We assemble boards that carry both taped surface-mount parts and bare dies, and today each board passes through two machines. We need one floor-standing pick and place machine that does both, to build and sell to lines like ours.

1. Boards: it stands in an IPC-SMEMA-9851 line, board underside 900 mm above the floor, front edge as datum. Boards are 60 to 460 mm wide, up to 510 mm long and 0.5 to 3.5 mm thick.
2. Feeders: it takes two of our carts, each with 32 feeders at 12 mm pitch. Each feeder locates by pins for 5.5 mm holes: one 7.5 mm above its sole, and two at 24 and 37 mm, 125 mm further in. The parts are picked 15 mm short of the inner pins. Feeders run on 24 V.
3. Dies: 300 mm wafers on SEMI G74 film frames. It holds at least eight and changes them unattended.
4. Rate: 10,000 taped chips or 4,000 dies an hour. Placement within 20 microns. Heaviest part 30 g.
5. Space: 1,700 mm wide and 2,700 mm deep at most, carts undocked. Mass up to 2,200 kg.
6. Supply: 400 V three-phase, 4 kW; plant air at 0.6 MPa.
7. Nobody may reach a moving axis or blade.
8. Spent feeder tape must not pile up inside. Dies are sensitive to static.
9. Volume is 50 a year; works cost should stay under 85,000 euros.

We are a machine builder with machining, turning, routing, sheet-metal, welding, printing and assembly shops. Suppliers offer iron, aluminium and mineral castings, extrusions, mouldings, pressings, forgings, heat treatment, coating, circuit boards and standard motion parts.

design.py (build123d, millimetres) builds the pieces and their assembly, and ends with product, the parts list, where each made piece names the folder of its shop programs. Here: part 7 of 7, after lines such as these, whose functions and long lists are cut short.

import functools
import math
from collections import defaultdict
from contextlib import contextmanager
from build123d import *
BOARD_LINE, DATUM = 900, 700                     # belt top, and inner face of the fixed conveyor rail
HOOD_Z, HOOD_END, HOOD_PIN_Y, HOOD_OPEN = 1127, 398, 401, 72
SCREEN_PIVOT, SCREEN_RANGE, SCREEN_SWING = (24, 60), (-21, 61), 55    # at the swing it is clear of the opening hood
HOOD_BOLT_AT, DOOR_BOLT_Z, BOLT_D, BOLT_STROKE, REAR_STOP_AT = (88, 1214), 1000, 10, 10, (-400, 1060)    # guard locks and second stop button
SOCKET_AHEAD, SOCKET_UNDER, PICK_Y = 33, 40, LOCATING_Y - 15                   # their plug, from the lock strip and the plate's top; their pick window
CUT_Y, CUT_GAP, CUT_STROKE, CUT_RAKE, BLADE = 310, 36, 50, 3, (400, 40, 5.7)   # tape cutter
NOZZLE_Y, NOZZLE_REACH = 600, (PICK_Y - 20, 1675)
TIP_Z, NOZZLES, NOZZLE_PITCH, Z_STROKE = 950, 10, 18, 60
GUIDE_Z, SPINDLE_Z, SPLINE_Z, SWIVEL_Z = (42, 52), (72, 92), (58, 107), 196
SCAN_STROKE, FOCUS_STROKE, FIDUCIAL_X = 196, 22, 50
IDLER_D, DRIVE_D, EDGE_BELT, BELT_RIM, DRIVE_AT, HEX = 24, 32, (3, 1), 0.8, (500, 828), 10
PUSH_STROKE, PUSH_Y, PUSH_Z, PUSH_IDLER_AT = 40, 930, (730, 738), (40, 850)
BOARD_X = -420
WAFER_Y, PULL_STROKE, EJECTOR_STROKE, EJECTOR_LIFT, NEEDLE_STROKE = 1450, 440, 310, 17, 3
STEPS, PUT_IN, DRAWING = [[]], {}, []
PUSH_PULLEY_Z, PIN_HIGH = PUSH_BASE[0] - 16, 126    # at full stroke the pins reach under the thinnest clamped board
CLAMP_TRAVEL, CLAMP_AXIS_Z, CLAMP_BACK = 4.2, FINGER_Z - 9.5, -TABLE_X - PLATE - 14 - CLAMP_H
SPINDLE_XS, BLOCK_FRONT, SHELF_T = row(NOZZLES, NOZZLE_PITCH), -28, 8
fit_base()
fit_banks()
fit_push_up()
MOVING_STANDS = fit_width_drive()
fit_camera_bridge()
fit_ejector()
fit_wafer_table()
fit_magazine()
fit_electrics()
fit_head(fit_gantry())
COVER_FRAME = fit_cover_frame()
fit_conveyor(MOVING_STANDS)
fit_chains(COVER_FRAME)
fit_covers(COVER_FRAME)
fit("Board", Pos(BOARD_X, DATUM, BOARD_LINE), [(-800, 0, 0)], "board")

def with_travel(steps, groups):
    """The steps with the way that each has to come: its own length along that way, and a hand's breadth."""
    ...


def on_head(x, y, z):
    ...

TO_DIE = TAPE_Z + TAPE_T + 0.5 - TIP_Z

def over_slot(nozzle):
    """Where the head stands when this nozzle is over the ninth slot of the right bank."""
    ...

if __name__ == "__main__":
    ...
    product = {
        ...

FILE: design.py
        "show": [
            {"move": {"isolator": 90, "hood bolt": BOLT_STROKE, "door bolt": BOLT_STROKE}, "seconds": 0.2},
            {"move": {"board": -BOARD_X, "belts": round(math.degrees(-BOARD_X / (DRIVE_D / 2))), "beam": 810, "head": 189, "ejector x": 60, "ejector y": -40,
                      "magazine": 75, "focus": -20, "pallet clamp": CLAMP_TRAVEL}, "seconds": 0.9},
            {"move": {"push-up": BOARD_LINE - PUSH_Z[1] - PIN_HIGH, "front clamp": 0.5, "rear clamp": 0.5, "ejector lift": EJECTOR_LIFT, "magazine": 0,
                      "focus": 0}, "seconds": 0.8},
            {"move": {"lift 5": TO_DIE, "needle": 0.5}, "seconds": 0.2},
            {"move": {"lift 5": 0, "needle": 0, "ejector lift": EJECTOR_LIFT - 2}, "seconds": 0.2},
            {"move": {"head": 101, "ejector x": -10, "ejector y": 20, "beam": 870}, "seconds": 0.3},
            {"move": {"lift 6": TO_DIE, "needle": 0.5, "ejector lift": EJECTOR_LIFT}, "seconds": 0.2},
            {"move": {"lift 6": 0, "needle": 0}, "seconds": 0.2},
            {"move": {"beam": 300, "head": 280, "scan": SCAN_STROKE, "turn 1": 90, "turn 2": -90, "ejector lift": 0, "pallet clamp": 0}, "seconds": 0.6},
            {"move": {"lift 5": -48, "puller": 70}, "seconds": 0.25},
            {"move": {"lift 5": 0, "puller": 140}, "seconds": 0.25},
            {"move": {"beam": 190, "head": -40, "puller": 230}, "seconds": 0.35},
            {"move": {"lift 6": -48, "puller": 300}, "seconds": 0.25},
            {"move": {"lift 6": 0, "puller": 370}, "seconds": 0.25},
            # Every second nozzle stands over every third slot, so the ten pick in two strokes
            {"move": {"beam": PICK_Y - NOZZLE_Y, "head": over_slot(1), "scan": 0, "turn 1": 0, "turn 2": 0, "puller": PULL_STROKE}, "seconds": 0.5},
            {"move": {f"lift {k}": -55 for k in range(1, NOZZLES, 2)}, "seconds": 0.15},
            {"move": {f"lift {k}": 0 for k in range(1, NOZZLES, 2)}, "seconds": 0.15},
            {"move": {"head": over_slot(2), "left cutter": CUT_STROKE}, "seconds": 0.2},
            {"move": {**{f"lift {k}": -55 for k in range(2, NOZZLES + 1, 2)}, "right cutter": CUT_STROKE, "left cutter": 0}, "seconds": 0.2},
            {"move": {**{f"lift {k}": 0 for k in range(2, NOZZLES + 1, 2)}, "right cutter": 0}, "seconds": 0.2},
            {"move": {"screen": SCREEN_SWING, "hood bolt": 0, "door bolt": 0}, "seconds": 0.3},
            {"move": {"hood": HOOD_OPEN}, "seconds": 0.7},
        ],
        "spec": {"grams": 1900000, "size": [1500, None, 1820], "volts": 400, "watts": 4000,
                 "flows": [{"of": "air", "bar": 0.9, "bore": 0.9,    # through the first spindle, from its tip to its hose
                            "in": on_head(SPINDLE_XS[0], 0, 1), "out": on_head(SPINDLE_XS[0], -12, SWIVEL_Z + 20)}]},
        "order": with_travel(STEPS[0], {}),
    }
